We sell infrared-controlled toys for indoor play and want a two-legged tyrannosaur robot for children. The handset already exists, with its own case and electronics, and only the dinosaur is to be designed.

1. It drives forward and back and steers from the handset, at 0.15 m/s or more, on smooth floors and on carpet with up to 3 mm of pile. Its legs must seem to walk.
2. The head swings at least 20° to each side, the mouth opens at least 20° and the tail wags at least 10° each way. It roars and its eyes light up. A child can pose the arms through at least 30°.
3. It obeys our 38 kHz infrared handset, and reacts to a hand before its nose and to stroking of its head and back.
4. The 145 g handset docks on its back. The handset's channel takes a T-rail 22 mm wide on a 16.6 mm neck, 23 mm long. Its latch needs a well of 13 by 15.5 mm, 1.2 mm deep.
5. At rest it fits 290 mm long, 145 mm wide and 220 mm high, and weighs under 800 g with its cells.
6. It runs on throwaway cells from any shop, for an hour of mixed play. The cells are reached only with a tool, and no loose screw may result.
7. It meets EN 71-1, ASTM F963 and EN 62115. Whatever a child can grip bears a 90 N pull. The bite stays under 1 N at the jaw's tip. Holding or twisting a powered joint must not break its drive.
8. We need 100,000 a year. It is a middle-priced toy, so parts and assembly minutes count.
9. The maker is a toy factory with moulding, decorating and assembly lines. It buys from the usual suppliers of metal parts, castings, springs, rubber, textiles, motors and electronics.

The designer's answer:

Coordinates: x to the toy's left, y rearward from the nose, z up from the floor, in mm.

**What the brief asks of the drives**

With the handset docked I plan for 680 + 145 = 825 g, or 8.1 N. If carpet drags with 0.15 of the weight, the toy needs 1.2 N of thrust. The other motions move light parts. The harder case is a child's hand, which can stop or turn anything.

**1. Rolling instead of balancing**

True walking at 0.15 m/s and two strides a second needs 75 mm per stride. With 41 mm from hip to ankle, each leg would swing about 27° each way. The weight would also have to shift over one foot, whose inner edge lies 20 mm from the middle. I hide wheels in the feet and let the legs shuffle.

Each foot has a driven 28 mm rear wheel with a rubber tyre and a free 22 mm front wheel, 64 mm apart. The soles clear the floor by 4 mm. Unequal wheel speeds steer.

**2. Four motors for seven motions**

Separate drives for wheels, legs, head, tail and jaw would take at least six motors. I use four: one per foot, one in the torso for legs, head and tail together, and one for the jaw. The price is that legs, head and tail always move together.

The wheel motors sit in the feet, so no shaft has to cross hip and ankle.

**3. One gearbox, used four times**

- **Layout:** a 130-size motor across the foot takes 34 mm with its shaft, out of about 39 mm inside. The ankle, where the driven wheel sits, is only 23 mm wide. A worm turns the drive through 90°, so the motor lies along the foot.
- **Ratio:** 20 × 26/12 × 24/12 = 87.
- **Speed:** 10,000 / 87 = 115 rpm, and π × 0.028 × 115 / 60 = 0.17 m/s.
- **Torque:** 0.0007 × 87 × 0.45 = 0.027 N m. At a 14 mm wheel radius that is 1.9 N per wheel, against the 0.6 N needed.
- **Materials:** acetal gears on 2 mm steel pins and a nylon worm. The 3 mm steel output shaft runs directly in the acetal case, as speed and load don't call for ball bearings.

**4. A worm that won't turn back**

A 5.7° lead angle practically locks, so a forced wheel or leg would strip teeth. The output gear is therefore a notched cup around a hub with four spring arms. It slips at about 0.08 N m, over the rated 0.027 and under the 0.14 that a stalled motor gives. The last gear's teeth then carry 0.08 / 0.006 = 13 N, about 17 MPa over 5.2 mm of face.

**5. Legs that step with level feet**

Cranks of 4 mm radius, half a turn apart, work slotted levers on the hips. Hip and crank axes are 30.2 mm apart, so each leg swings asin(4 / 30.2) = 7.6° each way. A link parallel to the thigh keeps the sole level. The hip journals are hollow acetal, and the foot motors' wires pass through them.

**6. Head and tail from the same crank**

- **Head:** a rod from the left crank moves a ball 13 mm from the neck axis, which gives about 23° to one side and 28° to the other. The neck has its own click clutch at about 0.1 N m, roughly 1.5 N at the nose. Lugs stop a forced turn at 73° and spare the wires.
- **Tail:** an eccentric of 1.55 mm on the right crank swings the tail's root about 12° one way and 14° the other, less up to 2° of play. Three free hinges add up to 4° each. A bow in the rod gives when a hand holds the tail.

**7. A bite that a spring makes**

If the motor shut the jaw, its torque would reach the finger. Here a cam only opens the jaw and a spring shuts it. The cam's 8.5 mm stroke acts 20.7 mm above the pivot, which opens it about 24°. The spring pulls about 2 N at 11 mm from the pivot, so the tip, 66 mm away, bites with about 0.3 N. An acetal fork between cam and jaw tips forward when a child shuts the mouth against the cam.

**8. Cells low between the hips**

Four AA cells give 6 V. AAA cells would save room but hold less than half the energy. Four AA side by side are 57 mm wide, and the torso has 54 inside, so they lie two over two. The door has a tongue in front and one captive M2.5 screw in a brass insert behind.

**9. Shells, lenses and what a child pulls at**

The skin is ABS about 2 mm thick (1.5 on arms, crown and toe caps, 1.3 on the tail), because it takes tapping screws and cement. Screws close legs and arms from their hidden inner sides, and the torso from the right. Lenses and sensor windows are blue polycarbonate. Toe caps and crown are held by hooks at one end and a screw at the other. The hip lenses snap in over the leg's screws and plug, with a notch for a screwdriver.

The arms turn on 6 mm journals, with a squeezed rubber ring for friction and stops 38° apart.

**10. Wiring and electronics**

- The main board is in the chest. It carries reverse-cell protection, fuses, controller, motor bridges and voice chip.
- A second board under the crown holds the infrared receiver and the jaw's driver. Eleven wires join the two through the hollow neck.
- The nose has an infrared diode and a detector. Foils under crown and back sense stroking.
- The 50 ohm speaker gets 6² / (2 × 50) = 0.36 W from a full-level sine tone.
- Home switches on crank and jaw cam let the toy rest square with its mouth shut.
- Everything running takes about 1.2 A. The controller starts one motor at a time, to hold the peak near 2 A.

**Making**

- ABS, polycarbonate, acetal and nylon parts: injection moulded. At 100,000 a year the moulds pay, and one mould family serves all four gearboxes. Shells part at their seams; draft is mostly 0.5 to 1°, and slides form the few undercuts.
- Tyres: moulded rubber, stripped off the core and stretched over a bead on the wheel.
- Output shafts: cold-headed steel, with a collar that stops the clutch hub and flats that clock what they drive.
- Jaw spring: coiled from 0.35 mm steel wire.
- Circuit boards: FR4, with reflowed parts.
- Bought: motors, 58 tapping screws, pins, contacts, switches, speaker, diodes and plugs.

**Assembly and service**

1. Fill the gearboxes from the cover side; press on wheels, cranks and cam, with the tail rod slipped on before the right crank.
2. Fit arm and hip lever to each torso shell.
3. Lay crank gearbox, tail, battery box, chest and finished head into the right shell; add the neck rod, close the left shell and screw it.
4. Build each leg around its foot, screw it to the hip, plug it in and snap the lens over.
5. Put in the cells, then hook and screw the door.

A leg comes off after its hip lens is levered out. A ribbon lifts each pair of cells.

**Check against the brief**

1. Speed: met on fresh cells, 0.17 m/s at rated load. It falls as they drain: with the planned 0.6 N per wheel, 0.15 m/s needs about 4.6 V at the motors, so measure it late in the hour too, and lower the gear ratio if it misses. Look of walking: the legs swing 7.6° each way; to be judged on samples. Carpet: 4 mm clearance, grip to be tested. Steering: the front wheels don't swivel and carry over half the weight, so it turns in an arc, not on the spot. Radius to be tested.
2. Mouth about 24°, arms 38°: met. Head: 23° on its weaker side less 1 to 2° of play, too near 20° to call on estimated play; to be measured, and the rod's ball set closer to the neck axis if need be. Tail: 12° at the root less up to 2° of play, so borderline before the free hinges add their share; to be tested, with a larger eccentric if it falls short. Roar and eyes: provided.
3. Infrared range, hand and touch sensing: to be tested.
4. Dock: met, rail and well as given.
5. Size: met, 257 × 129 × 200 mm. Mass: met on an estimate of 680 g.
6. Throwaway cells: met, four AA. Tool-only door and captive screw: met. One hour of play: to be tested; everything running throughout would take 1.2 Ah, about all that an alkaline AA gives at such a current, so the mix of play must be fixed first.
7. Bite: met, about 0.3 N. The 90 N pulls and the standards: to be tested. Held drives: the clutches protect the gears at any crank angle, but at the ends of its stride a leg stands rigid, because the crank is at dead centre. A 90 N pull on the foot then puts 90 × 41 / 30.2 = 122 N on the crank pin, 11 mm outside the gear case, and 122 × 11 / 2.65 = 510 MPa in the 3 mm shaft, which bends low-carbon steel. That is a miss: before release each leg's drive must get a part that gives first and a stop that takes the pull, which may cost some stride. That part has to hold the 0.08 / 0.004 = 20 N with which the clutch lets the crank push at mid stride, and give before the shaft bends; its travel and the stop's place are still to be worked out. Levers and journals need an abuse test there.
8. Volume: met by the processes. Price and assembly minutes: not costed; both must be worked out before release, starting with the 58 screws.
9. Maker: met, as all parts are moulded in the factory or come from the kinds of supplier named.

Two more points. Shuffling on the spot may ask more than the crank's rated torque, though by estimate less than its clutch holds. This stays open until torque and motor heat are measured; if they are too high, the crank may run only while the wheels turn. The open jaw could strike raised arms as the head swings, so the controller shuts it before the crank runs, and keeps it shut until the crank is home again. The model still lacks the part that gives first and the stop for each leg's drive.

design.py (build123d, millimetres) builds the pieces and their assembly, and ends with product, the parts list, where each made piece names the folder of its shop programs. Part 1 of 4:

FILE: design.py
"""Infrared toy tyrannosaur. x is to its left, y rearward from the nose, z up from the floor."""

import math
from functools import cache

from build123d import *


# Axes, as (y, z)
LEG_X, ARM_X = 42, 39.5  # the seam planes of legs and arms
HIP, ANKLE, SHOULDER, JAW = (118, 67), (130, 28), (84, 105), (64.5, 145.5)
LINK_LOW = (97, 38)
LINK_TOP = (LINK_LOW[0] + HIP[0] - ANKLE[0], LINK_LOW[1] + HIP[1] - ANKLE[1])  # a parallelogram keeps the sole level
DRIVE_D, IDLER_D = 28, 22
DRIVE_WHEEL, IDLE_WHEEL = (131, DRIVE_D / 2), (67, IDLER_D / 2)
NECK_AT, NECK_LEAN = (77, 129), 20
TAIL_AT, TAIL_LEAN = (153, 82), 10
CHEST_AT, CHEST_LEAN = (54, 99), 15  # the middle of the button
JAW_SWING, ARM_UP, ARM_DOWN = 24, 30, 8
NECK = Pos(0, *NECK_AT) * Rot(NECK_LEAN, 0, 0)  # z up the neck
TAIL = Pos(0, *TAIL_AT) * Rot(TAIL_LEAN, 0, 0)  # y along the tail
CHEST = Pos(0, *CHEST_AT) * Rot(90 + CHEST_LEAN, 0, 0)  # z out of the chest, y up it

# Mouldings and their screws
WALL, THIN_WALL, DRAFT, SEAM, PLAY = 2, 1.5, 1, 0.1, 0.25
GLUE, LENS_SEAT = 0.06, 1.2  # gap of a cemented seat, and how deep a lens sits
GATE_FLAT, LEAD_IN = 0.15, 0.3  # room for what is left of a gate, and the chamfer at the mouth of a bore
GROOVE_W, GROOVE_DEPTH = 0.7, 0.5  # panel lines
LIP_H, SPIGOT = 1.2, 1  # lapped edge; a boss enters its tube so far
SCREW_D, SHORT_SCREW_L, SCREW_L, CASE_SCREW_L, CHEEK_SCREW_L, LONG_SCREW_L = 2.2, 6.5, 8, 9.5, 13, 16
PILOT_D, CLEAR_D, HEAD_ROOM_D, BOSS_D, TUBE_D, SEAT = 1.7, 2.4, 4.6, 4.4, 6.8, 2  # SEAT: what lies under a head
PIN_D, PIN_L, PIN_TIGHT, PIN_SLIP, PIN_FREE = 2, 12, 1.97, 2.1, 2.2  # a pin, and the holes that grip its knurl, carry its far end or turn on it

# Head. A ring lists its left half, from the middle of the front to the middle of the back.
FACE = [
    [(0, -4, 132), (23, -1, 132), (28.5, 9.5, 132), (31.5, 26, 132), (31.8, 46, 132), (30, 68, 132), (26.2, 84.7, 132), (16.8, 96, 132), (0, 99.8, 132)],
    [(0, -2.8, 158), (22.2, 0.3, 158), (27.3, 10.3, 158), (30.2, 26, 158), (30.3, 46, 158), (28.6, 68, 158), (25.3, 84, 158), (16, 95, 158), (0, 98.5, 158)],
    [(0, 0.2, 184.5), (19.6, 3.8, 184.5), (24, 12.5, 184), (26.6, 26, 182.5), (27, 46, 181), (25.8, 68, 180), (23, 82, 179), (14.5, 92, 178), (0, 95, 178)],
    [(0, 15, 200), (11.5, 19, 200), (13.5, 23, 200), (14.5, 31, 200), (14.5, 46, 200), (14, 62, 200), (12, 72, 200), (8, 78, 200), (0, 80, 200)]]
FACE_ROOF = [(-10, 199), (40, 190.5), (60, 186.5), (89, 172), (105, 172)]  # the seam under the crown
UPPER_TEETH = [(-10, 157.5), (1.5, 157.5), (6.5, 149), (8, 149), (13.5, 154.5), (27, 152), (37.5, 141), (39, 141), (48, 149), (56, 149)]
NAPE = [(77.8, 146), (78.3, 137), (92, 141.5), (105, 154)]
SKULL_SEAM_Y = 89  # a groove: the back of the skull is one with the face
CROWN = [
    [(0, 10.8, 166), (11, 15, 166), (18.3, 26.3, 166), (20.8, 42, 166), (22, 62, 166), (22.3, 79.5, 166), (15, 92.7, 166), (0, 95.8, 166)],
    [(0, 12, 197.5), (10.5, 16, 197), (17.3, 27, 196), (19.8, 42, 194.5), (21, 62, 191), (21.5, 79, 182), (14.5, 92, 176.5), (0, 95, 176.5)],
    [(0, 21, 199.3), (7.5, 23.5, 199), (12.5, 31, 198.6), (14.5, 43, 198.2), (15, 59, 196.5), (14.5, 71, 192.5), (10, 79, 189.5), (0, 81, 190)],
    [(0, 32, 200), (4.5, 33, 200), (7.5, 37, 200), (8.5, 44, 200), (8.3, 50, 200), (7, 54, 200), (4, 56.5, 200), (0, 57, 200)]]
BROW = [  # lower edge, ridge, root
    [(28, 32.5, 180.5), (24.5, 38.5, 191), (18.5, 39.5, 193.5)], [(29.7, 43, 185.3), (25.6, 49, 196), (18, 49, 193)], [(30.3, 56, 188.8), (26.4, 60, 200), (18, 60, 191.5)],
    [(28.7, 74, 183), (25, 79, 192.5), (18, 77, 184)], [(23, 88.5, 171), (20.5, 93, 176), (14, 90, 176)]]
BROW_SUNK = (1, 0.7, 0.42, 0.85, 1)  # how far each ring reaches under its root, as a share of its outer face
BROW_POCKET = [(41, (25, 188), (22.8, 190.2)), (48, (26.5, 190), (23, 192.3)), (59, (27.4, 191.5), (23.4, 195)), (73, (26.3, 186), (23.2, 190)), (80, (24.5, 182.5), (22.6, 186.3)),
               (85.5, (22.3, 179), (20.8, 181))]  # y, and x and z of its outer and inner top
EYE, EYE_X, EYE_D = (56.5, 175.5), 22.5, 20
EYE_SOCKET = [[(EYE_X, 42, 176), (EYE_X, 49.5, 165.8), (EYE_X, 62.5, 165.3), (EYE_X, 68.3, 175.5), (EYE_X, 62.5, 186), (EYE_X, 49.5, 185.5)],
              [(31, 24, 182.5), (31, 47.5, 163.8), (31, 64.5, 162.5), (31, 73.5, 175), (31, 65.5, 189), (31, 47.5, 189.5)]]
CHEEK_D, CHEEK_LENS_D, CHEEK_X = 26, 18.5, (28.3, 33)
LOWER_JAW = [
    [(0, 8.5, 116), (17, 12, 116), (20, 19, 116), (20.5, 27, 116), (19, 32, 116), (15, 35, 116), (0, 35, 116)],
    [(0, 6, 117.5), (21.6, 9.8, 118), (26.5, 18, 119), (28.8, 32, 121), (29, 50, 126), (27.5, 68, 134), (0, 68, 128)],
    [(0, -14, 146), (23, -9, 146), (30, 8, 146), (32.3, 30, 146), (31.8, 52, 146), (29.5, 72, 146), (0, 72, 146)]]
LOWER_TEETH = [(-20, 118), (1.8, 127), (2, 129), (3.2, 129.3), (11, 123.5), (12.5, 123.5), (26, 133), (40, 128.2), (42.3, 128.4), (49.5, 140.5), (51, 140.5), (80, 140.5)]

# Torso: the middle line, the crease and the flat flank, each from the top of the chest down round the belly and over the back
FLANK_X = 29
TORSO_MIDDLE = [(52.5, 117), (53.3, 100), (60.5, 77), (71, 59), (89, 48.5), (115, 43.5), (142, 45.5), (160.5, 57.5), (161, 82), (160.5, 104.5), (131, 114), (116, 126), (102, 135), (58, 121)]
TORSO_CREASE = [(25, 60, 115.5), (22, 60, 100), (16.5, 67, 77), (17, 76.5, 62), (19.5, 90, 53.5), (20, 115, 48.5), (19, 143, 51.5), (11.5, 159, 61), (15.5, 158, 82), (11, 159, 102),
                (15.5, 130, 111), (16, 114, 121), (16, 98, 130), (24, 64.5, 119.5)]
TORSO_FLANK = [(68, 112), (72, 99), (98, 81), (104, 68), (109, 60), (118, 56.5), (128, 59), (136, 68), (138, 82), (136, 100), (124, 106), (110, 112), (96, 121), (73, 116.5)]
NECK_SEAT = [(20.5, 0), (22, -2.5), (22.5, -5), (23.5, -10)]  # radius, height
RUFF, RUFF_Y = [(19, -2.8), (20.6, -4), (21.2, -6), (21.4, -12)], 7  # the roll behind the neck, about a centre so far back
FLANK_DISCS = [((108, 96), 23, 1.4), ((117.5, 104), 8, 0.6)]  # place, diameter, height
COLLAR_R, COLLAR_H = 19, 6.5
FIN = [[(0, 123, 108), (0, 126, 120.5), (0, 157.5, 114.5), (0, 160, 102), (0, 140, 100)], [(7.5, 125, 108), (7.5, 128, 120), (7.5, 156.5, 114), (7.5, 158.5, 102.3), (7.5, 140, 100.3)],
       [(16, 130, 106), (16, 131, 110), (16, 149, 106.5), (16, 149.5, 103), (16, 140, 101)]]
DOCK = [(121.5, 121), (123, 125), (146, 121.5), (145.5, 117.8)]
DOCK_HALF, DOCK_WEB = 11, [(120.2, 111.5), (123.1, 123.6), (145.5, 120.2), (144.2, 109)]  # a T-rail that takes the handset
DOCK_PLAN = [(0, 119), (6.5, 119), (11.5, 128.5), (11.5, 150), (0, 150)]
DOCK_CATCH, DOCK_CATCH_HALF = [(126.5, 127), (126.2, 123.3), (141.7, 120.95), (142.4, 124.5)], 6.5  # the handset's latch drops into this well, and its rear wall stops it

# Leg, x from its seam plane
THIGH_SEAM = [(79.5, 45), (74, 61), (82, 77), (99, 92.5), (116, 98.5), (132.5, 99.5), (141, 90), (146, 72), (143, 58), (136, 48), (113, 36.5), (86, 38.5)]
THIGH_OUT = [
    [(5, 80.5, 45), (6, 75, 60.7), (6.5, 82.6, 76.5), (7.5, 99.4, 91.9), (8, 116, 97.9), (8.7, 132.2, 99), (8, 140.4, 89.6), (8, 145.4, 72), (8, 142.4, 58.3), (8, 135.6, 48.5), (9, 113, 37), (8, 86.8, 39)],
    [(10.5, 84, 47), (11, 78.5, 59.5), (13, 87, 75), (14.5, 101, 87.5), (15, 116, 92.5), (15, 128.5, 93.5), (14, 135.5, 86), (14, 140, 72), (13.5, 138, 60), (13, 131, 52), (13.5, 111.5, 39.5), (12, 89, 41)],
    [(15.3, 95.5, 53.5), (15.8, 92, 61.5), (16.4, 97, 73), (17, 105.5, 82), (17.2, 116, 86), (17.2, 125.5, 86), (16.8, 131.5, 80.5), (16.8, 135, 71), (16.6, 133.5, 62), (16.3, 128, 55.5), (16.4, 114, 47), (15.8, 99.5, 48.5)],
    [(18, 107, 60), (18, 105, 65), (18, 106.5, 72), (18, 110.5, 77), (18, 116.5, 79.5), (18, 123, 78.5), (18, 127.5, 75), (18, 130.5, 69), (18, 129.5, 63), (18, 125.5, 58), (18, 117, 54.5), (18, 110.5, 56.5)]]
THIGH_IN = [
    [(-7, 80.2, 45.2), (-7, 74.7, 61), (-7, 82.5, 76.7), (-7, 99.3, 92.1), (-7, 116, 98), (-7, 132.2, 99), (-7, 140.5, 89.7), (-7, 145.5, 72), (-7, 142.5, 58.2), (-7, 135.7, 48.4), (-7, 113, 37), (-7, 86.3, 39)],
    [(-10, 82.2, 46.2), (-10, 77, 61), (-10, 84.3, 75.3), (-10, 100.3, 90), (-10, 116.3, 95.7), (-10, 131.2, 96.7), (-10, 138.4, 88.6), (-10, 143.2, 72), (-10, 140.4, 59.2), (-10, 134.2, 50.2), (-10, 112.5, 39.2), (-10, 87.4, 41.2)]]
SHIN = [(112.5, 36.8), (121.5, 32), [123.4, 21.4], (136.6, 21.4), [139.3, 28], (136.6, 34.6), (134.5, 40), (138, 44)]
SHIN_TOP = {1: [(136.5, 52), (124, 56), (111, 50)], -1: [(134, 48), (124, 48.5), (111.5, 46)]}
SHIN_X, LOBE = {1: 12.8, -1: 16.1}, 2.8
THIGH_GROOVES, THIGH_ARC = [((123.5, 81), (129, 92.5)), ((110, 54.5), (111.8, 45.5))], (20.5, 16, 64)  # the arc: radius about the hip, and its angles
HIP_RING_D, HIP_LENS_D, HIP_RING_X = 31, 23.5, 19.6
SMALL_RING_D, SMALL_LENS_D, ANKLE_RING_X = 18, 13, 14.2
SOLE, TOE_SOLE = 4, 6.3
FOOT_SIDE = [(65.5, SOLE), (78, 32), (113, 32), (141, 26), (147, SOLE)]
FOOT_STEP = [(62, SOLE), (73.5, 29.5), (82, 29.5), (78, SOLE)]
FOOT_WIDTH = {1: [(21.2, 50), (21.2, 84), (13.5, 119), (10.2, 150)], -1: [(21.5, 50), (21.5, 105), (15, 120), (13.4, 150)]}  # half width of the sole at y; 1 outer, -1 inner
FOOT_LEAN, STEP_X = 2.5, 20.9  # the flanks lean out from the sole
FOOT_COLLAR = [(82, 26), (82.5, 42), (112, 40), (114, 26)]
COLLAR_BULGE, BULGE_PLAN = [(86, 26), (86, 39.5), (111.5, 37.3), (112.5, 26)], [(-4, 87.5), (5.5, 87.5), [8.5, 91.5], (9.5, 97), (9.5, 120), (-4, 120)]
FOOT_MARK, MARK_DEPTH = [(109.5, 21), (115, 21), (109.5, 28)], 0.6  # a sunk triangle
ANKLE_MARKS, HEEL_GROOVE = [(120, 127, 14, 18), (130, 135.5, 14, 18)], ((123, 6.5), (123, 15.5))  # sunk on the outer shell, and on the inner
ANKLE_NOTCH = [(109, 36), (118, 25), (119, 17), (141, 17), (152, 20), (152, 36)]
ANKLE_POST = [(113, 15), (115, 33), (126, 38), [134.5, 37], (140, 29.5), [150, 17.5], (154, 6), (140, 6)]
POST_X, COLLAR_X = {1: 9.7, -1: 13}, 6.5
SPUR = [(137, 36.5), [142.5, 32], (145.5, 26.5), [154, 16.5], (158, 5.5)]
MIDDLE_TOE = [[(0, 37, TOE_SOLE), (9, 41.5, TOE_SOLE), (11.3, 84, TOE_SOLE)], [(0, 41.5, 19), (8.6, 45.5, 19), (10.8, 84, 19)], [(0, 52, 30), (8.2, 54.5, 30), (10.3, 84, 30)]]
SIDE_TOES = [[(0, 50.5, TOE_SOLE), (16, 44, TOE_SOLE), (20.3, 49.5, TOE_SOLE), (21, 84, TOE_SOLE)], [(0, 55, 17), (15.5, 49.5, 17), (19.8, 54.5, 17), (20.4, 84, 17)],
             [(0, 67, 24.5), (15, 63.5, 24.5), (19.2, 66.5, 24.5), (19.8, 84, 24.5)]]
TOE_CREST = [[(0, 50.5, 32.4), (7.8, 50.4, 30.4), (8.2, 50, 22.4)], [(0, 62, 37), (8.4, 62, 35.3), (9, 62, 23)], [(0, 75.25, 38), (9, 75.31, 36), (9.6, 75.7, 23)]]

# Arm, x from its seam plane
FOREARM = [(45, 107.5), (47.5, 111.5), (59.5, 113), (67, 111), (67, 89), (60, 85), (51, 89.5), (45, 98)]
FOREARM_OUT = [[(5, 45.4, 107.3), (5, 47.8, 111), (5, 59.5, 112.5), (5, 66.6, 110.6), (5, 66.6, 89.3), (5, 60, 85.5), (5, 51.4, 89.9), (5, 45.4, 98.1)],
               [(8, 47.5, 106), (8, 50, 109), (8, 59, 110.2), (8, 65, 108.7), (8, 65, 90.8), (8, 60, 88), (8, 52.8, 91.8), (8, 47.5, 98.6)],
               [(9.5, 52.5, 103), (9.5, 54, 104.7), (9.5, 58.5, 105.3), (9.5, 62, 104.5), (9.5, 62, 94.5), (9.5, 59.5, 93), (9.5, 55.5, 95.2), (9.5, 52.5, 99)]]
UPPER_ARM = [(60, 109), (82, 116), [95.3, 105], (86, 94), (69, 87), (60, 90)]
ARM_HALF, UPPER_ARM_HALF, SHOULDER_RING_X, ELBOW = 6.5, 6.2, 8, (62.5, 99)
FOREARM_GROOVE, GUARD_DIMPLE = ((46, 98), (60, 97.5)), (71.3, 88.5)
GUARD = [[(-5.5, 64.8, 113.5), (-5.5, 72, 118), (-5.5, 98.5, 125.8), (-5.5, 99.5, 116.5), (-5.5, 79, 105.5), (-5.5, 75, 85), (-5.5, 67.3, 84.5), (-5.5, 66.2, 99)],
         [(5, 66, 112.2), (5, 72.6, 116.4), (4, 94.2, 122.4), (5, 95, 116.2), (7, 78.4, 106), (6, 74.5, 85.5), (6, 67.8, 85), (7, 66.8, 99)],
         [(12, 69.5, 108), (12, 74, 111.5), (12, 84, 114.3), (12, 84.5, 112.3), (12, 76.5, 107), (12, 73.5, 94), (12, 70.3, 93.5), (12, 69.5, 100)]]
CLAW = [(58, 107.5), (35.5, 110), [28.5, 100.5], (24.5, 88), (26.8, 85.2), (28.5, 85.5), (33.5, 91), (35.5, 82.5), (38, 82), (44, 87.5), (50, 97.5), (58, 98.5)]
CLAW_X, KNUCKLE, KNUCKLE_D = (-4.3, 2.5), (48.5, 92.5), 11.5
CLAW_BULGE = [[(2, 44.5, 107.3), (2, 37, 108.5), (2, 31, 101), (2, 27.5, 89), (2, 36.5, 94), (2, 44.5, 97)], [(5.5, 43.5, 105), (5.5, 40, 105.5), (5.5, 37.5, 102.5), (5.5, 36, 98.5), (5.5, 40, 99.8), (5.5, 43.5, 101)]]

# Tail, in its own frame: top, bottom and half width at the root, and their change for each mm along it
TAIL_ROOT, TAIL_TAPER = (21.3, -25.5, 13.5), (-0.14, 0.165, -0.1)
TAIL_FIRST, TAIL_PITCH, TAIL_RING_L, TAIL_WALL = 12, 21, 11.5, 1.3
CREST, BELLY_PAD = [(-4.3, -0.5), (-3.3, 1.2), (-1, 2.6), (3.8, 3.3), (4.2, -0.5)], [(-4, -0.5), (-2.2, 1.6), (2.6, 1.8), (3, -0.5)]  # on each ring: y from its hinge, and height over the skin
CREST_W = 4.6
TAIL_TIP = [(75, 10.8, -13.1, 6), (88, 9.8, -7.5, 4.8), (103, 9.3, 4, 2.2)]  # y, top, bottom, half width

# Gearbox, one for each of the four drives: z along the output shaft, x toward the motor
MODULE, BACKLASH, SHIFT = 0.5, 0.1, 0.25
OUT_TEETH, MID_TEETH, WORM_WHEEL_TEETH, PINION_TEETH = 24, 26, 20, 12
RATIO = WORM_WHEEL_TEETH * MID_TEETH / PINION_TEETH * OUT_TEETH / PINION_TEETH  # 87 to 1
MOTOR_RATED, MOTOR_STALL, MOTOR_RPM, EFFICIENCY = 0.0007, 0.0036, 10000, 0.45  # N m, and rpm under load
MID_ANGLE, WORM_WHEEL_ANGLE = 5, -10  # the lines of centres
WORM_D, WORM_L, WORM_X, WORM_LEAD, WORM_BORE = 5, 8, 15.4, math.pi * MODULE, 1.92
MOTOR_D, MOTOR_FLATS, MOTOR_L, MOTOR_SHAFT_L, MOTOR_BOSS, MOTOR_X = 20.1, 15.1, 25, 9, (6.1, 1.6), 25.4  # a 130 motor; MOTOR_X: its front
MOTOR_TAB = 6.6  # terminals, either side of the shaft
GEAR_FACE, OUT_FACE, GEAR_HALF, GEAR_HUB_D = 2.6, 5.2, 4.25, 4.6  # the last stage is wider: it houses the slip clutch
CASE_WALL, CASE_HALF, RAIL_HALF = 1.3, 6, 4
CASE = [(0, -7.9), (25.4, -7.9), (25.4, 11.4), (12, 11.4), (0, 7.9), [-7.9, 0]]
RAIL_Y, EAR, EAR_MOUNT = -5.6, (9, 13.2), (2, 13.2)  # the ear takes a screw of the case and, in the torso, the mount next to the shaft
MOUNTS, CASE_SCREWS = [(29, RAIL_Y), (47, RAIL_Y)], [EAR, (38, RAIL_Y)]
SHAFT_D, SHAFT_FLATS, SHAFT_PRESS, SHAFT_COLLAR_D, SHAFT_COLLAR_Z = 3, 2.2, 0.08, 3.8, 0.2  # the collar stops the clutch hub and carries the output gear
HUB_Z, SHAFT_END, WHEEL_W = 6.3, 10.6, 5.3  # what the shaft drives begins at HUB_Z, and is pressed on until the shaft's end meets the floor of its bore
FOOT_BOX_X, CRANK_AT, CAM_AT = -4.7, (128, 95.5), (66, 166.2)  # where the output shafts lie

# Slip clutches, as the worms lock: four spring arms click from notch to notch of a bore. Radius of the bore, depth and number of its notches, thickness of an arm, half the gap between their tips
GEAR_CLUTCH, NECK_CLUTCH = (4.1, 0.3, 10, 0.88, 0.5), (16.6, 0.8, 12, 1.6, 5.2)
CLUTCH_FLANK, CLUTCH_LAND, CLUTCH_GAP = 17, 0.2, 0.15
SLIP_TORQUE = 0.08  # N m, greased: over what the drives need, under the motor's stall and half of what the teeth bear; the neck's slips at 0.1

# Home switches of the crank and the jaw cam. An eccentric presses each once a turn, and lets it go just before legs, head and tail stand straight, or the jaw is shut
INDEX_D, INDEX_LAG, INDEX_X = 10.5, 70, 16.1  # the eccentric, how far it has passed the switch when at home, and where the cam's ends
HOME_W, HOME_L, HOME_TIP, HOME_TRAVEL, HOME_REACH, HOME_PLUNGER_D = 5, 6, 2.5, 2, 5.7, 2  # HOME_REACH: from the shaft to the free tip
HOME_X = {"crank": -10.3, "jaw cam": 14.6}

# Feet and legs, inside
FOOT_NOSE, NOSE_X = [(53, SOLE + 0.1), (53.5, 19), (60, 25), (78, 25), (78, SOLE + 0.1)], 7  # houses the idle wheel
TOWER, TOWER_X, TOWER_BACK = [(85, 26), (86, 46), (104, 46), (105, 26)], 22, 13.7
IDLER_W, TYRE_T, TRUNNION_D = 6, 2.5, 6
TOE_SCREW_Y, TOE_SEAT, HEEL_SCREW = 48, 9, (149.2, 10)
TOE_WEB = [(0, 46.4), (2.9, 46.4), (6.6, 52.6), (6.6, 54), (0, 54)]  # ties the seat of the toe screw to the nose's side wall, in plan
TOE_HOOK = [(73.5, 36.7), (73.65, 25.3), (77.5, 25.3), (77.6, 26.9), (77, 27.3), (75.65, 27.3), (75.6, 29.9), (75, 29.9), (75, 36.7)]  # holds the toe cap's rear under the step of the foot
TOE_HOOK_HALF, TOE_RIB_T = 5, 1  # the rib ties the boss of the screw to the toe's tip
SPUR_TANG, SPUR_TANG_HALF = [(150.3, 19), (147.3, 23), (145, 21.8), (144.4, 22.8), (143.3, 22.2), (146.5, 16), (147.6, 16.6), (147.1, 17.5)], 1.4  # a T that the shells trap
THIGH_SCREWS = [(81.5, 59.5), (127, 90), (136, 61), (105, 52)]
THIGH_MOUTH = [(80, 30), (81.5, 44), (83, 47.5), (115.5, 43), (115.5, 30)]
BULGE_MOUTH, BULGE_MOUTH_X = [(87, 30), (88.5, 46), (115.5, 42), (115.5, 30)], 10
ANKLE_MOUTH = [(112, 14), (112, 38.5), (124, 41), [135.5, 39.3], (142.5, 30), (142.5, 14)]
THIGH_BUMPS, THIGH_RIBS = [(88, 69), (84.5, 65.5), (88.5, 65)], (60, 65.5, 71)
HIP_PAD_D, HIP_PAD_X, HIP_JOURNAL_D, HIP_BOLT_R, HIP_KEY_D, WIRE_WAY_D = 22, -12.85, 15, 5.1, 2.6, 5.6  # the wire way passes the hip's plug
HIP_HUB_R, KEEPER_R, KEEPER_X = 9.4, 12, 20.8  # a washer on a boss behind the hip laps the lever's stepped rim
HIP_PLUG, HIP_SOCKET, PLUG_DEPTH, HIP_SOCKET_R, HIP_SOCKET_X = (3.2, 4.25, 4), (4.4, 5.6, 7.5), 3, 6.5, -4  # Molex PicoBlade, 2 ways, wire to wire
HIP_PLAY, HIP_WAY_D, LENS_LEG_L, LENS_BARB = 0.15, 17, 6.2, 0.45  # end play on each face; the way to the hip screws, and the legs of the lens that shuts it
LENS_LEG_W, LENS_HOLD_ANGLE = 8, 75  # width of those legs, and the slope of their barbs' holding faces to the axis
LEVER_X, CHEEKS_X, LINK_X, LINK_W, LINK_PEG_D, LINK_SOCKET_X = (19.6, 22), (15.3, 18), (-13.3, -10.3), 11, 4, 26

# Torso, inside
CRANK_R, CRANK_PIN_D, ECCENTRIC, ECCENTRIC_D = 4, 4, 1.55, 8
BOW_AT, BOW_R, BOW_H, BOW_T = 10.4, 3.5, 8, 1  # the spring in the tail rod
WEB_X, NECK_ROD_T, BALL_D, BALL_NECK_D = (9.1, 11.5), 2.8, 4.6, 3
NECK_BALL, TAIL_BALL = (13, 0, -13), (-7.6, 0, 7)  # in the frames of neck and tail
JOURNAL_D, JOURNAL_TOP_D, JOURNAL_FLATS, NECK_FLANGE, NECK_STEP, NECK_TOP, CAP_SCREW_Y = 18, 16, 16.4, (-9, -6.8), 1, 18, 5
LOOM_WAY = [(-4, 4.8), (-1.6, 2.9), (1.6, 2.9), (4, 4.8), [6.6, 0], (4, -4.8), (1.6, -2.9), (-1.6, -2.9), (-4, -4.8), [-6.6, 0]]  # through the journal; it passes the plug
HEAD_STOP_R, HEAD_STOP_HALF, HEAD_STOP_AT = (20.1, 22.7), 3, (75.6, 131)  # lugs that end a forced turn of the head at 73 degrees, and spare its wires
SLEEVE_D, COLLAR_KEY, CLUTCH_TOP = 19.4, 1, 4.4  # the collar's sleeve guides the head on the journal
ROD_GUIDES = {1: (93.5, 108, 118.5), -1: (145, 87, 92.5)}  # y and heights of the ribs that keep the neck rod (left) and the tail rod (right) on their balls
MOUNT_D = 5.6  # the posts of the crank's gearbox
SHOULDER_PAD_D, SHOULDER_PAD_X, ARM_JOURNAL_D, ARM_STOP_R, ARM_STOP_HALF = 23, 32.3, 6, (6.4, 9.2), 18
O_RING, RING_SQUEEZED, WASHER = (7, 1.5), 0.78, (3.2, 9, 0.8)
ARM_SCREWS, GUARD_PEGS, GUARD_PEG_D = [(54, 103), (75.5, 97.2)], [(71, 103), (74.5, 110.6)], 2.2
TANG_POCKET = [(47, 99), (51, 97), (60, 97), (60, 110), (47, 110)]  # thins the claw where the arm holds it
TORSO_SCREWS = [(106, 124), (136, 109.5), (148.8, 75), (82.4, 69.5)]
CHEST_PANEL = [(20, 115), (66, 114), (70, 99), (77, 76), (80, 65), (20, 43)]
CHEST_PEG, CHEST_PEG_D, CHEST_TAB_X = (71, 108), 3, (22.2, 23.8)
BUTTON = [(0, -10.5), (11.3, 2.5), (7.5, 7.5), (-7.5, 7.5), (-11.3, 2.5)]  # in the chest's frame
BUTTON_PLAY, SWITCH_TRAVEL, SWITCH_H = 0.4, 0.25, 5  # the play keeps the button off the switch at any tolerance
SPEAKER_AT, SPEAKER_D, SLOTS, SLOT_SIZE = (0, -24.5, -8.8), 28, (-23, -27.8), (11.6, 1.6)
MAIN_BOARD, MAIN_BOARD_Z, MAIN_HOLES, BOARD_T = [(-18, -16), (18, -16), (19.3, -14.7), (20.5, -6), (20.5, 11), (-20.5, 11), (-20.5, -6), (-19.3, -14.7)], -12.4, [(-15, 7), (15, 7)], 1.6
CELL_D, CELL_L, CELL_X, CELL_Z = 14.3, 50.3, 7.85, (63, 77.4)  # AA cells to IEC LR6, two over two
BAY_Y, BAY_HALF, BAY_Z, BAY_WALL = (87.5, 142.5), 15.4, (57, 84.7), 1.4  # inside, at the rim
CONTACT_W, CONTACT_H = 13.4, 11
CONTACT_T, CONTACT_BUTTON, CONTACT_SPRING = 0.9, 1.4, 3.3  # how far each stands from the end wall
BACK_FOIL, HEAD_FOIL_Y = (-3.4, 134), 52  # the touch electrodes
BAY_FLANGE, BAY_LEDGES = (1.5, 1.3), (101, 133)  # width and thickness of the box's rim, and the y of the ribs that it stands on
DOOR, DOOR_SCREW_Y = [(-15.6, 78.5), (15.6, 78.5), (15.6, 151), (-15.6, 151)], 146.9
DOOR_TONGUE, TONGUE_HALF = [(75.5, 58.75), (78.8, 56.4), (79, 55.4), (82, 54), (82, 55.9), (76.2, 60.2)], 4  # hooks over the belly's wall
DOOR_SCREW, DOOR_CLIP, DOOR_INSERT = (2.5, 8, 1.9, 3), (4.5, 0.5), (3.5, 4)  # thread, length, waist and its length; diameter and height
TAIL_HINGES, TAIL_SWING = (0, 24.5, 45.5, 66.5), 4
TAIL_PINS, ROOT_PIN_TOP, PIN_RISE = (48, 42, 36, 29), 23, 1.7  # lengths; the pins of the rings stop in the crests, so far over the skin
TAIL_SPIGOT, TAIL_GAP, ROOT_INSET = 2.5, 0.9, 3.5

# Head, inside
PALATE_Z = (156, 158)
TUB = [[(0, 53.5), (13, 55), (20.3, 62), (21.3, 72), (19.8, 84), (12, 92), (0, 94)], [(0, 45), (14, 46.5), (21.8, 56), (22.8, 70), (21, 84), (12.8, 92.8), (0, 95.2)]]
HEAD_SCREWS = [(15, 28, 183.5), (-15, 28, 183.5), (8.8, 86, 164), (-8.8, 86, 164)]  # x, y, top of the post
CROWN_SCREW = (0, 87, 175)
CROWN_HOOK = [(16.6, 199), (16.6, 193.6), (21.9, 193.6), (21.8, 191.55), (19.8, 191.5), (19.3, 191.1), (19.4, 188.6), (26.2, 188.6), (26.4, 199)]  # a rib that hooks under the face's roof
CROWN_HOOK_X, CROWN_HOOK_T, CROWN_SLOT, CROWN_SLIDE = 10, 1.6, (21.5, 29), 2.4  # the crown drops into the slots so far behind its place
JAW_PIN_D, EAR_X, JAW_BACK, JAW_PIN_X, CHEEK_SCREW_X = 6, (24.6, 27.8), 66, 23.5, 29.6  # the pins are screwed home in recesses of the palate
LINER = [(0, 121.5), (54, 127.2)]  # its upper face
LINER_RIBS = (16, 32)  # they stand on the jaw's floor
FINGER_X, FINGER_Y, FINGER_TOP = (7.3, 10.3), (50, 54), {1: 172.5, -1: 153.8}  # the left one rides on the cam, the right one takes the spring
FORK_AT, FORK_D, FORK_SWING = (40, 122.2), 3.5, 12  # the knee in the drive of the jaw
FORK_PLATE, FORK_FOOT_TOP = (LINER_RIBS[1] + 0.75, 123), 125.2  # the nose of a plate on the axle, and the height of the feet there: they carry the spring's torque to the cam's finger
CAM_THROW, JAW_SPRING_D, JAW_SPRING_WIRE, JAW_SPRING_FREE = 4.25, 4, 0.35, 16
HOOK_D, HOOKS, HOOK_BARB = 2, [(52, 154), (81, 160)], 1.1  # the pins for the loops of the jaw spring: the fork's is barbed, and the face shuts the palate's
NOSE_WINDOW, NOSE_BACK, NOSE_PORT = [(-2, 186.4), (2, 186.4), (13.5, 191.3), (13.8, 199), (-13.8, 199), (-13.5, 191.3)], 15.5, (6.2, 191.3)  # x, z
NOSE_RING_D, NOSE_RING_H = 5, 0.3
CROWN_WINDOW = [(-5, 40), (5, 40), (5, 48), (-5, 48)]
EYE_SLIDE = [(22, 160), (79, 160), (79, 150), (87, 150), (87, 200), (22, 200)]  # what a side core forms of the face
HEAD_BUMPS = [(80, 169.5), (84.5, 168), (82, 164)]
HEAD_BOARD, HEAD_BOARD_Z, HEAD_HOLES, LOOM_HOLE = [(-13, 33), (13, 33), (13, 59), (-13, 59)], 192, [(-9.5, 47), (9.5, 47)], (62, 77)
LEAD_HOLE, LEAD_HOLE_D = (15.8, 61), 4.2  # the diodes and their leads pass the roof here, outside the cam
LED_D, LED_FLANGE, LED_LEGS, LED_LEG_L, LED_HOLE = 3, 3.8, 2.54, 4, 3.1  # T-1 diodes

# Wiring. A place on a board is given in the board's own frame.
WIRE_D, THIN_WIRE_D = 1.1, 0.8
MAIN_SOCKETS = {"battery": (-15.4, -11.2), "left wheel": (-17, -0.5), "right wheel": (17, -0.5), "crank": (14.7, -11.5), "speaker": (0, -12.5), "head": (0, 7.3), "back": (8.8, 1.8)}
HEAD_SOCKETS = {"loom": (4, 55.5), "jaw": (-7.5, 55.5), "face": (-3, 55.5), "touch": (6, 55.5)}  # the first two are on the underside


# Shapes that many pieces use


def poles(points, spots):
    """The poles of the Bezier curve that passes through the points at those parameters."""
    n, points = len(points) - 1, list(points)
    rows = [[math.comb(n, k) * t ** k * (1 - t) ** (n - k) for k in range(n + 1)] for t in spots]
    for i in range(n + 1):
        for j in range(n + 1):
            if j != i:
                f = rows[j][i] / rows[i][i]
                rows[j], points[j] = [a - f * b for a, b in zip(rows[j], rows[i])], points[j] - points[i] * f
    return [p / rows[i][i] for i, p in enumerate(points)]


def spacing(lines):
    """Parameters from 0 to 1 that suit all these lines of points."""
    steps = [sum((line[k + 1] - line[k]).length for line in lines) for k in range(len(lines[0]) - 1)]
    return [sum(steps[:k]) / sum(steps) for k in range(len(steps) + 1)]


def facets(net, corners, creases):
    """The curved facets through a net of points, and the normals that meet at each point."""
    n, stops = len(net[0]), [0, *creases, len(net) - 1]
    faces, rims, normals = [], ([], []), {}
    for a, b in zip(corners, [*corners[1:], corners[0] + n]):
        columns = [k % n for k in range(a, b + 1)]
        across = spacing([[ring[k] for k in columns] for ring in net])
        curves = [poles([ring[k] for k in columns], across) for ring in net]
        rims[0].append(Edge.make_bezier(*curves[0]))
        rims[1].append(Edge.make_bezier(*curves[-1]))
        for low, high in zip(stops, stops[1:]):
            along = spacing(list(zip(*net[low:high + 1])))
            faces.append(Face.make_bezier_surface([poles(line, along) for line in zip(*curves[low:high + 1])]))
            for k, u in zip(columns, across):
                for i, v in enumerate(along, low):
                    normals.setdefault((i, k), []).append(faces[-1].normal_at(u, v))
    return faces + [Face(Wire(rim)) for rim in rims], normals


def pod(rings, corners=None, creases=(), wall=0, opens=()):
    """A solid through rings of points, smooth but for the corners round a ring and the rings that are creases; the first and last ring are flat.
    With wall, the room inside it, which reaches the ends named in opens (0, -1)."""
    net = [[Vector(p) for p in ring] for ring in rings]
    corners = list(corners or range(len(net[0])))
    faces, normals = facets(net, corners, creases)
    if wall:
        middles = [sum(ring, Vector()) / len(ring) for ring in net]
        inward = math.copysign(1, sum(ways[0].dot(middles[i] - net[i][k]) for (i, k), ways in normals.items()))
        for (i, k), ways in normals.items():
            ways, moved = [w * inward for w in ways], Vector()
            for end, cap, other in ((0, faces[-2], -1), (-1, faces[-1], 0)):
                if i == end % len(net):  # a point of a flat end moves within that end
                    up = cap.normal_at() * math.copysign(1, cap.normal_at().dot(middles[other] - middles[end]))
                    moved = up * (0 if end in opens else wall)
                    ways = [(w, w - up * w.dot(up)) for w in ways]
            ways = [w if isinstance(w, tuple) else (w, w) for w in ways]
            for _ in range(12):
                moved += sum((free * (wall - w.dot(moved)) for w, free in ways), Vector()) / len(ways)
            net[i][k] += moved
        faces = facets(net, corners, creases)[0]
    return Solid(Shell(faces))


def whole(half):
    """A ring from its left half."""
    return [*half, *((-x, y, z) for x, y, z in half[::-1] if x)]


def strokes(points):
    """The edges through corners (a, b); a point in square brackets lies on an arc between its neighbours."""
    edges, ring = [], [*points, points[0]]
    for k, p in enumerate(points):
        if isinstance(p, list):
            edges.append(Edge.make_three_point_arc(ring[k - 1], tuple(p), ring[k + 1]))
        elif not isinstance(ring[k + 1], list):
            edges.append(Edge.make_line(p, ring[k + 1]))
    return edges


def outline(points):
    return Face(Wire(strokes(points)))


def inset(points, by):
    """The same outline, smaller by so much all round."""
    edges, out = strokes(points), []
    turn = math.copysign(1, sum(p[0] * q[1] - q[0] * p[1] for p, q in zip(points, [*points[1:], points[0]])))
    inward = lambda edge, t: Vector(0, 0, turn).cross(edge.tangent_at(t))
    k = -1
    for p in points:
        if isinstance(p, list):
            way = inward(edges[k], edges[k].param_at_point(Vector(*p)))
        else:
            k += 1
            a, b = inward(edges[k - 1], 1), inward(edges[k], 0)
            way = (a + b) / (1 + a.dot(b))
        out.append(type(p)((p[0] + way.X * by, p[1] + way.Y * by)))
    return out


def slab(points, start, end, on=Plane.YZ, wall=0, draft=DRAFT):
    """The outline, less wall all round, drawn along the plane's normal from start, where it has its size, to end."""
    if not draft:
        return Solid.extrude(on.offset(start) * outline(inset(points, wall)), on.z_dir * (end - start))
    lean = abs(end - start) * math.tan(math.radians(draft))
    return Solid.make_loft([on.offset(h) * Wire(strokes(inset(points, wall + more))) for h, more in ((start, 0), (end, lean))], ruled=True)


def peg(at, d, start, end, on=Plane.YZ, draft=DRAFT):
    """A round post or hole along the plane's normal, d across at start; it narrows toward end by the draft."""
    base = Plane(on.from_local_coords((*at, start)), on.x_dir, on.z_dir * math.copysign(1, end - start))
    high = abs(end - start)
    return Solid.make_cone(d / 2, d / 2 - high * math.tan(math.radians(draft)), high, base) if draft else Solid.make_cylinder(d / 2, high, base)


def drill(at, d, start, end, on=Plane.YZ):
    return peg(at, d, start, end, on, 0)


def lead_in(at, d, mouth, way, on=Plane.YZ, size=LEAD_IN):
    """The chamfer at the mouth of a bore that runs along the plane's normal (way 1) or against it."""
    return peg(at, d + 2 * size + 0.2, mouth - way * 0.1, mouth + way * (size + 0.1), on, 45)


def turned(points):
    """The outline (radius, height) turned about z."""
    return Solid.revolve(Plane.XZ * outline(points), 360, Axis.Z)


def dome(r, low, top):
    """For turned: the arc of a sphere, from the radius r at the height low up to the axis."""
    ball = (r * r + (top - low) ** 2) / (2 * (top - low))
    return [(r, low), [r / 2, top - ball + math.sqrt(ball * ball - r * r / 4)], (0, top)]


def sector(at, radii, a0, a1):
    (r0, r1), middle = radii, (a0 + a1) / 2
    return [polar(at, r1, a0), list(polar(at, r1, middle)), polar(at, r1, a1), polar(at, r0, a1), list(polar(at, r0, middle)), polar(at, r0, a0)]


def oblong(a0, a1, b0, b1):
    return [(a0, b0), (a1, b0), (a1, b1), (a0, b1)]


def about(middle, width):
    return middle - width / 2, middle + width / 2


def block(x, y, z):
    return Solid.make_box(x[1] - x[0], y[1] - y[0], z[1] - z[0], Plane((x[0], y[0], z[0])))


def polar(at, radius, angle):
    return at[0] + radius * math.cos(math.radians(angle)), at[1] + radius * math.sin(math.radians(angle))


def bearing(a, b):
    """The angle of the line from a to b."""
    return math.degrees(math.atan2(b[1] - a[1], b[0] - a[0]))


def groove(a, b):
    """The outline of a panel line from a to b."""
    return [polar(end, way * GROOVE_W / 2, bearing(a, b) + 90) for end, way in ((a, -1), (b, -1), (b, 1), (a, 1))]


def both(shape):
    return [shape, shape.mirror(Plane.YZ)]


def cut(*shapes):
    for shape in shapes:
        add(shape, mode=Mode.SUBTRACT)


def keep(shape):
    add(shape, mode=Mode.INTERSECT)


# The skin: each link's outer body, or with wall the room inside it


def under(line, drop=0):
    """All that lies below a line in the side view."""
    return slab([*((y, z - drop) for y, z in line), (line[-1][0], 60), (line[0][0], 60)], -80, 80, draft=0)


def skull(wall=0):
    return pod([whole(r) for r in FACE], (1, 6, 10, 15), (2,), wall, (0,))


@cache
def face_body(wall=0):
    with BuildPart() as body:
        add(skull(wall))
        keep(under(FACE_ROOF, wall))
    return body.part


def eye_socket(wall=0):
    return pod(EYE_SOCKET, (0, 1, 5), (), wall, (-1,))


def mouth(lift=0):
    """What the face shell leaves free under its teeth, round the cheek and at the nape."""
    with BuildPart() as gap:
        add(under(UPPER_TEETH + NAPE, -lift))
        add(drill(JAW, CHEEK_D + 2 * PLAY + 2 * lift, -80, 80))
    return gap.part


@cache
def crown_body(wall=0):
    return pod([whole(r) for r in CROWN], (2, 5, 9, 12), (1,), wall, (0,))


def brow():
    return pod([[*ring, Vector(ring[2]) + (Vector(ring[0]) - Vector(ring[1])) * sunk] for ring, sunk in zip(BROW, BROW_SUNK)], None, (2,))


@cache
def jaw_body(wall=0):
    return pod([whole(r) for r in LOWER_JAW], (1, 5, 7, 11), (1,), wall, (-1,))


def neck_seat(wall=0):
    rim = [(r - wall, h - wall * (k < 2) * (1 - k / 2)) for k, (r, h) in enumerate(NECK_SEAT)]
    return NECK * Rot(0, 0, 90) * turned([(0, 0.6 - wall), *rim, (0, rim[-1][1])])


def ruff(wall=0):
    rim = [(r - wall * min(1, 0.5 + k / 4), h - wall * max(0, 1 - k / 2)) for k, (r, h) in enumerate(RUFF)]
    return NECK * Pos(0, RUFF_Y, 0) * Rot(0, 0, -90) * turned([(0, RUFF[0][1] + 0.6 - wall), *rim, (0, rim[-1][1])])


@cache
def torso_body(wall=0):
    left = [[(FLANK_X, *p) for p in TORSO_FLANK], TORSO_CREASE]
    rings = [*left, [(0, *p) for p in TORSO_MIDDLE], *([(-x, y, z) for x, y, z in r] for r in left[::-1])]
    fin = [*FIN[::-1], *([(-x, y, z) for x, y, z in r] for r in FIN[1:])]
    with BuildPart() as body:
        add(pod(rings, (0, 3, 6, 7, 9, 10, 12, 13), (1, 3), wall))
        add(neck_seat(wall))
        add(ruff(wall))
        add(pod(fin, None, (1, 3), min(wall, THIN_WALL)))
        add(both(slab(DOCK_WEB, 0, 8.3 - min(wall, THIN_WALL), wall=min(wall, THIN_WALL), draft=2)))
        add(both(peg(SHOULDER, SHOULDER_PAD_D - 2 * wall, 20, SHOULDER_PAD_X - wall)))
    return body.part


@cache
def thigh_body(side, wall=0):
    """side: 1 the outer shell, -1 the inner."""
    rings = [[(0, *p) for p in THIGH_SEAM], *(THIGH_OUT if side > 0 else THIGH_IN)]
    with BuildPart() as body:
        add(pod(rings, (0, 1, 5, 9, 10, 11), (1, 2) if side > 0 else (1,), wall * 1.12, (0,)))
        add(slab(SHIN + SHIN_TOP[side], 0, side * (SHIN_X[side] - wall * LOBE / WALL), wall=wall))
        if side < 0:
            add(peg(HIP, HIP_PAD_D - 2 * wall, -5, HIP_PAD_X + wall))
    return body.part

@cache
def foot_body(side, wall=0):
    plan = [(-side * 5, 50), *((side * (x - wall), y) for x, y in FOOT_WIDTH[side]), (-side * 5, 150)]
    post = side * (POST_X[side] - wall)
    with BuildPart() as body:
        add(slab(FOOT_SIDE, 0, side * 24, wall=wall, draft=0.6))
        keep(Solid.extrude(Pos(0, 0, SOLE - 1) * outline(plan), (side * 32 * math.tan(math.radians(FOOT_LEAN)), 0, 32)))
        add(slab(FOOT_STEP, 0, side * (STEP_X - wall), wall=wall, draft=0.6))
        cut(slab(ANKLE_NOTCH, side * 24, post, wall=-wall))
        add(slab(ANKLE_POST, 0, post, wall=wall))
        add(slab(FOOT_COLLAR, 0, side * (COLLAR_X - wall), wall=wall))
        add(slab(FOOT_NOSE, 0, side * (NOSE_X - wall), wall=wall))
        if side < 0:
            add(slab(TOWER, 0, -TOWER_X + wall, wall=wall, draft=0.6))
        else:
            add(slab(COLLAR_BULGE, 0, 12, wall=wall) & slab(BULGE_PLAN, 20, 45, Plane.XY, wall, 0))
    return body.part


@cache
def toe_body(wall=0):
    with BuildPart() as body:
        add(pod([whole(r) for r in MIDDLE_TOE], None, (), wall, (0,)))
        add(pod([whole(r) for r in SIDE_TOES], None, (), wall, (0,)))
        add(pod([whole(r) for r in TOE_CREST], None, (), wall))
    return body.part


@cache
def arm_body(side, wall=0):
    with BuildPart() as body:
        if side > 0:
            add(pod([[(0, *p) for p in FOREARM], *FOREARM_OUT], (0, 1, 3, 4, 5), (1,), wall, (0,)))
        else:
            add(pod([[(0, *p) for p in FOREARM], [(-ARM_HALF, y, z) for _, y, z in FOREARM_OUT[0]]], (0, 1, 3, 4, 5), (), wall, (0,)))
        add(slab(UPPER_ARM, 0, side * (UPPER_ARM_HALF - wall), wall=wall))
    return body.part


def guard_body(wall=0):
    return pod(GUARD, (0, 2, 3, 4, 5, 6), (), wall, (0,))


@cache
def claw_body():
    with BuildPart() as body:
        add(slab(CLAW, *CLAW_X, draft=2))
        add(pod(CLAW_BULGE, (0, 1, 3, 5)))
        add(peg(KNUCKLE, KNUCKLE_D, CLAW_X[0], CLAW_X[1] + 1, draft=2))
    return body.part


def tail_ring(y, top, bottom, half, side=0, high=0):
    """The tail's eight-cornered section, less side in width and high in height."""
    up, down = top - 0.27 * (top - bottom), bottom + 0.28 * (top - bottom)
    return whole([(0.55 * half - side / 2, y, top - high), (half - side, y, up - high / 3), (half - side, y, down + high / 3), (0.5 * half - side / 2, y, bottom + high)])


def tail_row(y):
    return y, *(a + b * y for a, b in zip(TAIL_ROOT, TAIL_TAPER))


def tail_body(y0, y1, front=(0, 0), rear=None):
    """A length of the tail; front and rear: how far it lies inside the skin there, in width and height."""
    return pod([tail_ring(*tail_row(y), *inset) for y, inset in ((y0, front), (y1, rear or front))])


def chevron(y):
    """The line at which a tail piece ends: it runs rearward above and below the flanks."""
    top, bottom = tail_row(y)[1:3]
    return [(y + 13, top * 1.5), (y, top * 0.4), (y, bottom * 0.4), (y + 9, bottom * 1.5)]


def tail_length(y0, y1):
    return slab(chevron(y0) + chevron(y1)[::-1], -20, 20, draft=0)


def tip_body(wall=0):
    return pod([tail_ring(*row, wall, wall) for row in TAIL_TIP], None, (1,))


# Places that follow from the sizes

MID_AT = polar((0, 0), MODULE * (OUT_TEETH + PINION_TEETH) / 2, MID_ANGLE)
WORM_WHEEL_AT = polar(MID_AT, MODULE * (MID_TEETH + PINION_TEETH) / 2, WORM_WHEEL_ANGLE)
WORM_Y = WORM_WHEEL_AT[1] + (MODULE * WORM_WHEEL_TEETH + WORM_D) / 2
MID_PHASE = MID_ANGLE + 180 + 180 / PINION_TEETH
WORM_WHEEL_PHASE = WORM_WHEEL_ANGLE + 180 + 180 / PINION_TEETH + (WORM_WHEEL_ANGLE - MID_PHASE) * MID_TEETH / PINION_TEETH
WORM_PHASE = (WORM_WHEEL_AT[0] - WORM_X + (90 - WORM_WHEEL_PHASE) / 360 * WORM_WHEEL_TEETH * WORM_LEAD) / WORM_LEAD * -360 - 90
CRANK_ANGLE = bearing(HIP, CRANK_AT)  # the cranks stand in line with the hips: both legs are at mid stride
CRANK_PIN = {1: polar(CRANK_AT, CRANK_R, CRANK_ANGLE), -1: polar(CRANK_AT, -CRANK_R, CRANK_ANGLE)}
ECCENTRIC_AT = polar(CRANK_AT, -ECCENTRIC, CRANK_ANGLE)
NECK_BALL_AT, TAIL_BALL_AT = tuple((NECK * Pos(NECK_BALL)).position), tuple((TAIL * Pos(TAIL_BALL)).position)
FINGER_BACK = FINGER_Y[1] - (CAM_AT[1] - LINER[1][1] + 0.6) * math.tan(math.radians(0.6))
CAM_R = CAM_AT[0] - FINGER_BACK - CAM_THROW - 0.02
TOP_MOUNT = (CRANK_AT[0] - EAR_MOUNT[0], CRANK_AT[1] + EAR_MOUNT[1])
KEEPER_AT, HIP_SOCKET_AT = polar(HIP, KEEPER_R, 0), polar(HIP, HIP_SOCKET_R, CRANK_ANGLE + 90)
HOME_BACK = HOME_REACH + HOME_TIP + HOME_L
HOME = {"crank": Plane((HOME_X["crank"], CRANK_AT[0] - HOME_BACK, CRANK_AT[1]), (0, 0, 1), (0, 1, 0)).location,  # z toward the shaft, x up
        "jaw cam": Plane((HOME_X["jaw cam"], CAM_AT[0] + HOME_BACK, CAM_AT[1]), (0, 0, 1), (0, -1, 0)).location}


def box_place(x, at):
    """A gearbox with its output shaft along x through at, and its motor forward."""
    return Plane((x, *at), (0, -1, 0), (-1, 0, 0)).location


def mounts(at):
    return [(at[0] - u, at[1] + v) for u, v in MOUNTS]


def sideways(x, at, way, angle=0):
    """A place whose z points along x (way 1) or against it, and whose x stands at that angle in the side view."""
    return Plane((x, *at), (0, *polar((0, 0), 1, angle)), (way, 0, 0)).location


# Bought parts


def make_screw(length):
    with BuildPart() as screw:
        add(turned([(0, -length), (0.2, -length), (SCREW_D / 2, 1.76 - length), (SCREW_D / 2, 0), (2.1, 0), (2.1, 1.06), (1.4, 1.83), (0, 1.83)]))
        with Locations((0, 0, 1.83)):  # cross recess
            Box(2.2, 0.5, 2, mode=Mode.SUBTRACT)
            Box(0.5, 2.2, 2, mode=Mode.SUBTRACT)
    return screw.part


def make_door_screw():
    """DIN 7964: a clip on its waist keeps it in the door, and lifts the door as it is undone."""
    d, length, waist, waist_l = DOOR_SCREW
    with BuildPart() as screw:
        add(turned([(0, -length), (d / 2 - 0.3, -length), (d / 2, 0.3 - length), (d / 2, -waist_l), (waist / 2, -waist_l), (waist / 2, 0), (d, 0), (d, 0.94), (1.45, 2.1), (0, 2.1)]))
        with Locations((0, 0, 2.1)):  # cross recess
            Box(2.7, 0.6, 2.4, mode=Mode.SUBTRACT)
            Box(0.6, 2.7, 2.4, mode=Mode.SUBTRACT)
    return screw.part


def make_door_clip():
    (d, thick), groove = DOOR_CLIP, DOOR_SCREW[2]
    with BuildPart() as clip:
        add(make_tube(d, groove, thick))
        cut(block((0, d), about(0, 0.84 * groove), (-1, 1)))
    return clip.part


def make_door_insert():
    with BuildPart() as insert:
        add(turned(oblong(DOOR_SCREW[0] / 2, DOOR_INSERT[0] / 2, -DOOR_INSERT[1], 0)))
    return insert.part


def make_pin(length):
    """The knurl that bites into the tight hole is not drawn"""
    with BuildPart() as pin:
        Cylinder(PIN_D / 2, length, align=(Align.CENTER, Align.CENTER, Align.MIN))
        chamfer(pin.edges().filter_by(GeomType.CIRCLE), 0.2)
    return pin.part


def make_motor():
    with BuildPart() as motor:
        for less, top, length in ((0, 0, MOTOR_L - 5), (1, 5 - MOTOR_L, 5)):  # can and end cap
            with BuildSketch(Plane.XY.offset(top)):
                Circle((MOTOR_D - less) / 2)
                Rectangle(MOTOR_D + 1, MOTOR_FLATS - less, mode=Mode.INTERSECT)
            extrude(amount=-length)
        fillet(motor.faces().sort_by(Axis.Z)[-1].edges(), 0.9)
        add(drill((0, 0), MOTOR_BOSS[0], -MOTOR_L - 1.5, MOTOR_BOSS[1], Plane.XY))
        cut(drill((0, 0), PIN_D + 0.04, -2.6, 3, Plane.XY))
        with Locations((-MOTOR_TAB, 0, -MOTOR_L - 1.5), (MOTOR_TAB, 0, -MOTOR_L - 1.5)):
            Box(0.4, 2, 3)
    return motor.part


def make_motor_shaft():
    with BuildPart() as shaft:
        add(drill((0, 0), PIN_D, -2.5, MOTOR_SHAFT_L, Plane.XY))
        chamfer(shaft.edges().group_by(Axis.Z)[-1], 0.2)
    return shaft.part


def make_cell():
    with BuildPart() as cell:
        r = CELL_D / 2
        add(turned([(0, 0), (r - 0.4, 0), (r, 0.5), (r, CELL_L - 1.7), (r - 0.4, CELL_L - 1.2), (2.55, CELL_L - 1.2), (2.55, CELL_L), (0, CELL_L)]))
    return cell.part


def make_contact(poles_at, size, tag=False):
    """A plated battery contact: a plate with a button ("+") or a conical spring ("-") at each place, and a solder tag.
    The springs, 7 high when free, are drawn as cones at their fitted height"""
    with BuildPart() as contact:
        Box(*size, CONTACT_T, align=(Align.CENTER, Align.CENTER, Align.MIN))
        for pole, at in poles_at:
            with Locations(at):
                if pole == "+":
                    add(turned([(0, 0.5), (3, 0.5), (2.4, CONTACT_BUTTON), (0, CONTACT_BUTTON)]))
                else:
                    add(turned([(3.7, 0.5), (4.2, 0.5), (2.3, CONTACT_SPRING), (1.8, CONTACT_SPRING)]))
        if tag:
            add(block((-1.2, 1.2), (-size[1] / 2, 0.4 - size[1] / 2), (-4, 0.4)))
    return contact.part


def make_led():
    with BuildPart() as led:
        r = LED_D / 2
        add(turned([(0, 0), (LED_FLANGE / 2, 0), (LED_FLANGE / 2, 1), (r, 1), *dome(r, 3.66, 3.66 + r)]))
        with Locations(*((way * LED_LEGS / 2, 0, -LED_LEG_L / 2) for way in (1, -1))):
            Box(0.45, 0.45, LED_LEG_L)
    return led.part


def make_o_ring():
    with BuildPart() as ring:
        Torus(sum(O_RING) / 2, O_RING[1] / 2)
    return ring.part


def make_tube(outer, inner, high):
    """A washer, or the room that a coil spring takes."""
    with BuildPart() as tube:
        add(turned(oblong(inner / 2, outer / 2, 0, high)))
    return tube.part


def make_speaker():
    with BuildPart() as speaker:
        r = SPEAKER_D / 2
        add(turned([(0, -5), (6.75, -5), (6.75, -3.1), (11, -3.1), (11.7, -1.1), (r, -1.1), (r, 0), (r - 2, 0), (r - 2, -0.4), (10, -0.4), *dome(4.9, -1.8, -0.6)]))
        add(block((-2.6, 2.6), (-10.7, -7), (-3.7, -3)))  # terminals
    return speaker.part


def make_switch():
    with BuildPart() as switch:
        Box(6, 6, 3.5, align=(Align.CENTER, Align.CENTER, Align.MIN))
        add(block((-4.5, 4.5), (-2.6, 2.6), (0, 0.3)))
        cut(drill((0, 0), 3.6, 2 - SWITCH_TRAVEL, 4, Plane.XY))
    return switch.part


def make_plunger():
    with BuildPart() as plunger:
        add(drill((0, 0), 3.5, 2, SWITCH_H, Plane.XY))
    return plunger.part


def make_home_switch():
    with BuildPart() as switch:
        Box(HOME_W, HOME_W, HOME_L, align=(Align.CENTER, Align.CENTER, Align.MIN))
        with Locations(*((HOME_W / 2 + 1, 0, z) for z in (1.5, HOME_L - 1.5))):  # solder tags
            Box(2, 1.2, 0.3)
        cut(drill((0, 0), HOME_PLUNGER_D + 0.1, 1, HOME_L + 1, Plane.XY))
    return switch.part


def make_home_plunger():
    r, tip = HOME_PLUNGER_D / 2, HOME_L + HOME_TIP
    with BuildPart() as plunger:
        add(turned([(0, 1 + HOME_TRAVEL), (r, 1 + HOME_TRAVEL), *dome(r, tip - 0.9 * r, tip)]))
    return plunger.part


def make_hip_plug():
    with BuildPart() as plug:
        Box(*HIP_PLUG, align=(Align.CENTER, Align.CENTER, Align.MIN))
    return plug.part


def make_hip_socket():
    with BuildPart() as socket:
        Box(*HIP_SOCKET, align=(Align.CENTER, Align.CENTER, Align.MIN))
        with Locations((0, 0, HIP_SOCKET[2])):
            Box(HIP_PLUG[0] - 0.03, HIP_PLUG[1] - 0.03, 2 * PLUG_DEPTH, mode=Mode.SUBTRACT)
    return socket.part


def make_foil():
    with BuildPart() as foil:
        Box(10, 5, 0.1, align=(Align.CENTER, Align.CENTER, Align.MIN))
    return foil.part


# Gearbox


def gear(teeth, shift):
    """The outline of an involute spur gear of 20 degrees, with a tooth on +x."""
    pitch, pressure = MODULE * teeth / 2, math.radians(20)
    base, tip, root = pitch * math.cos(pressure), pitch + MODULE * (1 + shift), pitch - MODULE * (1.25 - shift)
    involute = lambda r: math.tan(a := math.acos(min(base / r, 1))) - a
    half = lambda r: math.degrees((math.pi / 2 + 2 * shift * math.tan(pressure) - BACKLASH / MODULE) / teeth + involute(pitch) - involute(r))
    middle, points = (max(root, base) + tip) / 2, []
    for k in range(teeth):
        at = lambda r, way: polar((0, 0), r, 360 * k / teeth + way * half(r))
        points += [at(root, -1), list(at(middle, -1)), at(tip, -1), at(tip, 1), list(at(middle, 1)), at(root, 1)]
    return outline(points)


def make_compound_gear(wheel_teeth, wheel_shift, wheel_z, pinion_z):
    with BuildPart() as wheel:
        extrude(Pos(0, 0, wheel_z[0]) * gear(wheel_teeth, wheel_shift), wheel_z[1] - wheel_z[0], (0, 0, 1))
        extrude(Pos(0, 0, pinion_z[0]) * gear(PINION_TEETH, SHIFT), pinion_z[1] - pinion_z[0], (0, 0, 1))
        add(peg((0, 0), GEAR_HUB_D, -1, -GEAR_HALF, Plane.XY))
        cut(drill((0, 0), PIN_FREE - 0.05, -5, 5, Plane.XY), lead_in((0, 0), PIN_FREE, -GEAR_HALF, 1, Plane.XY))
    return wheel.part
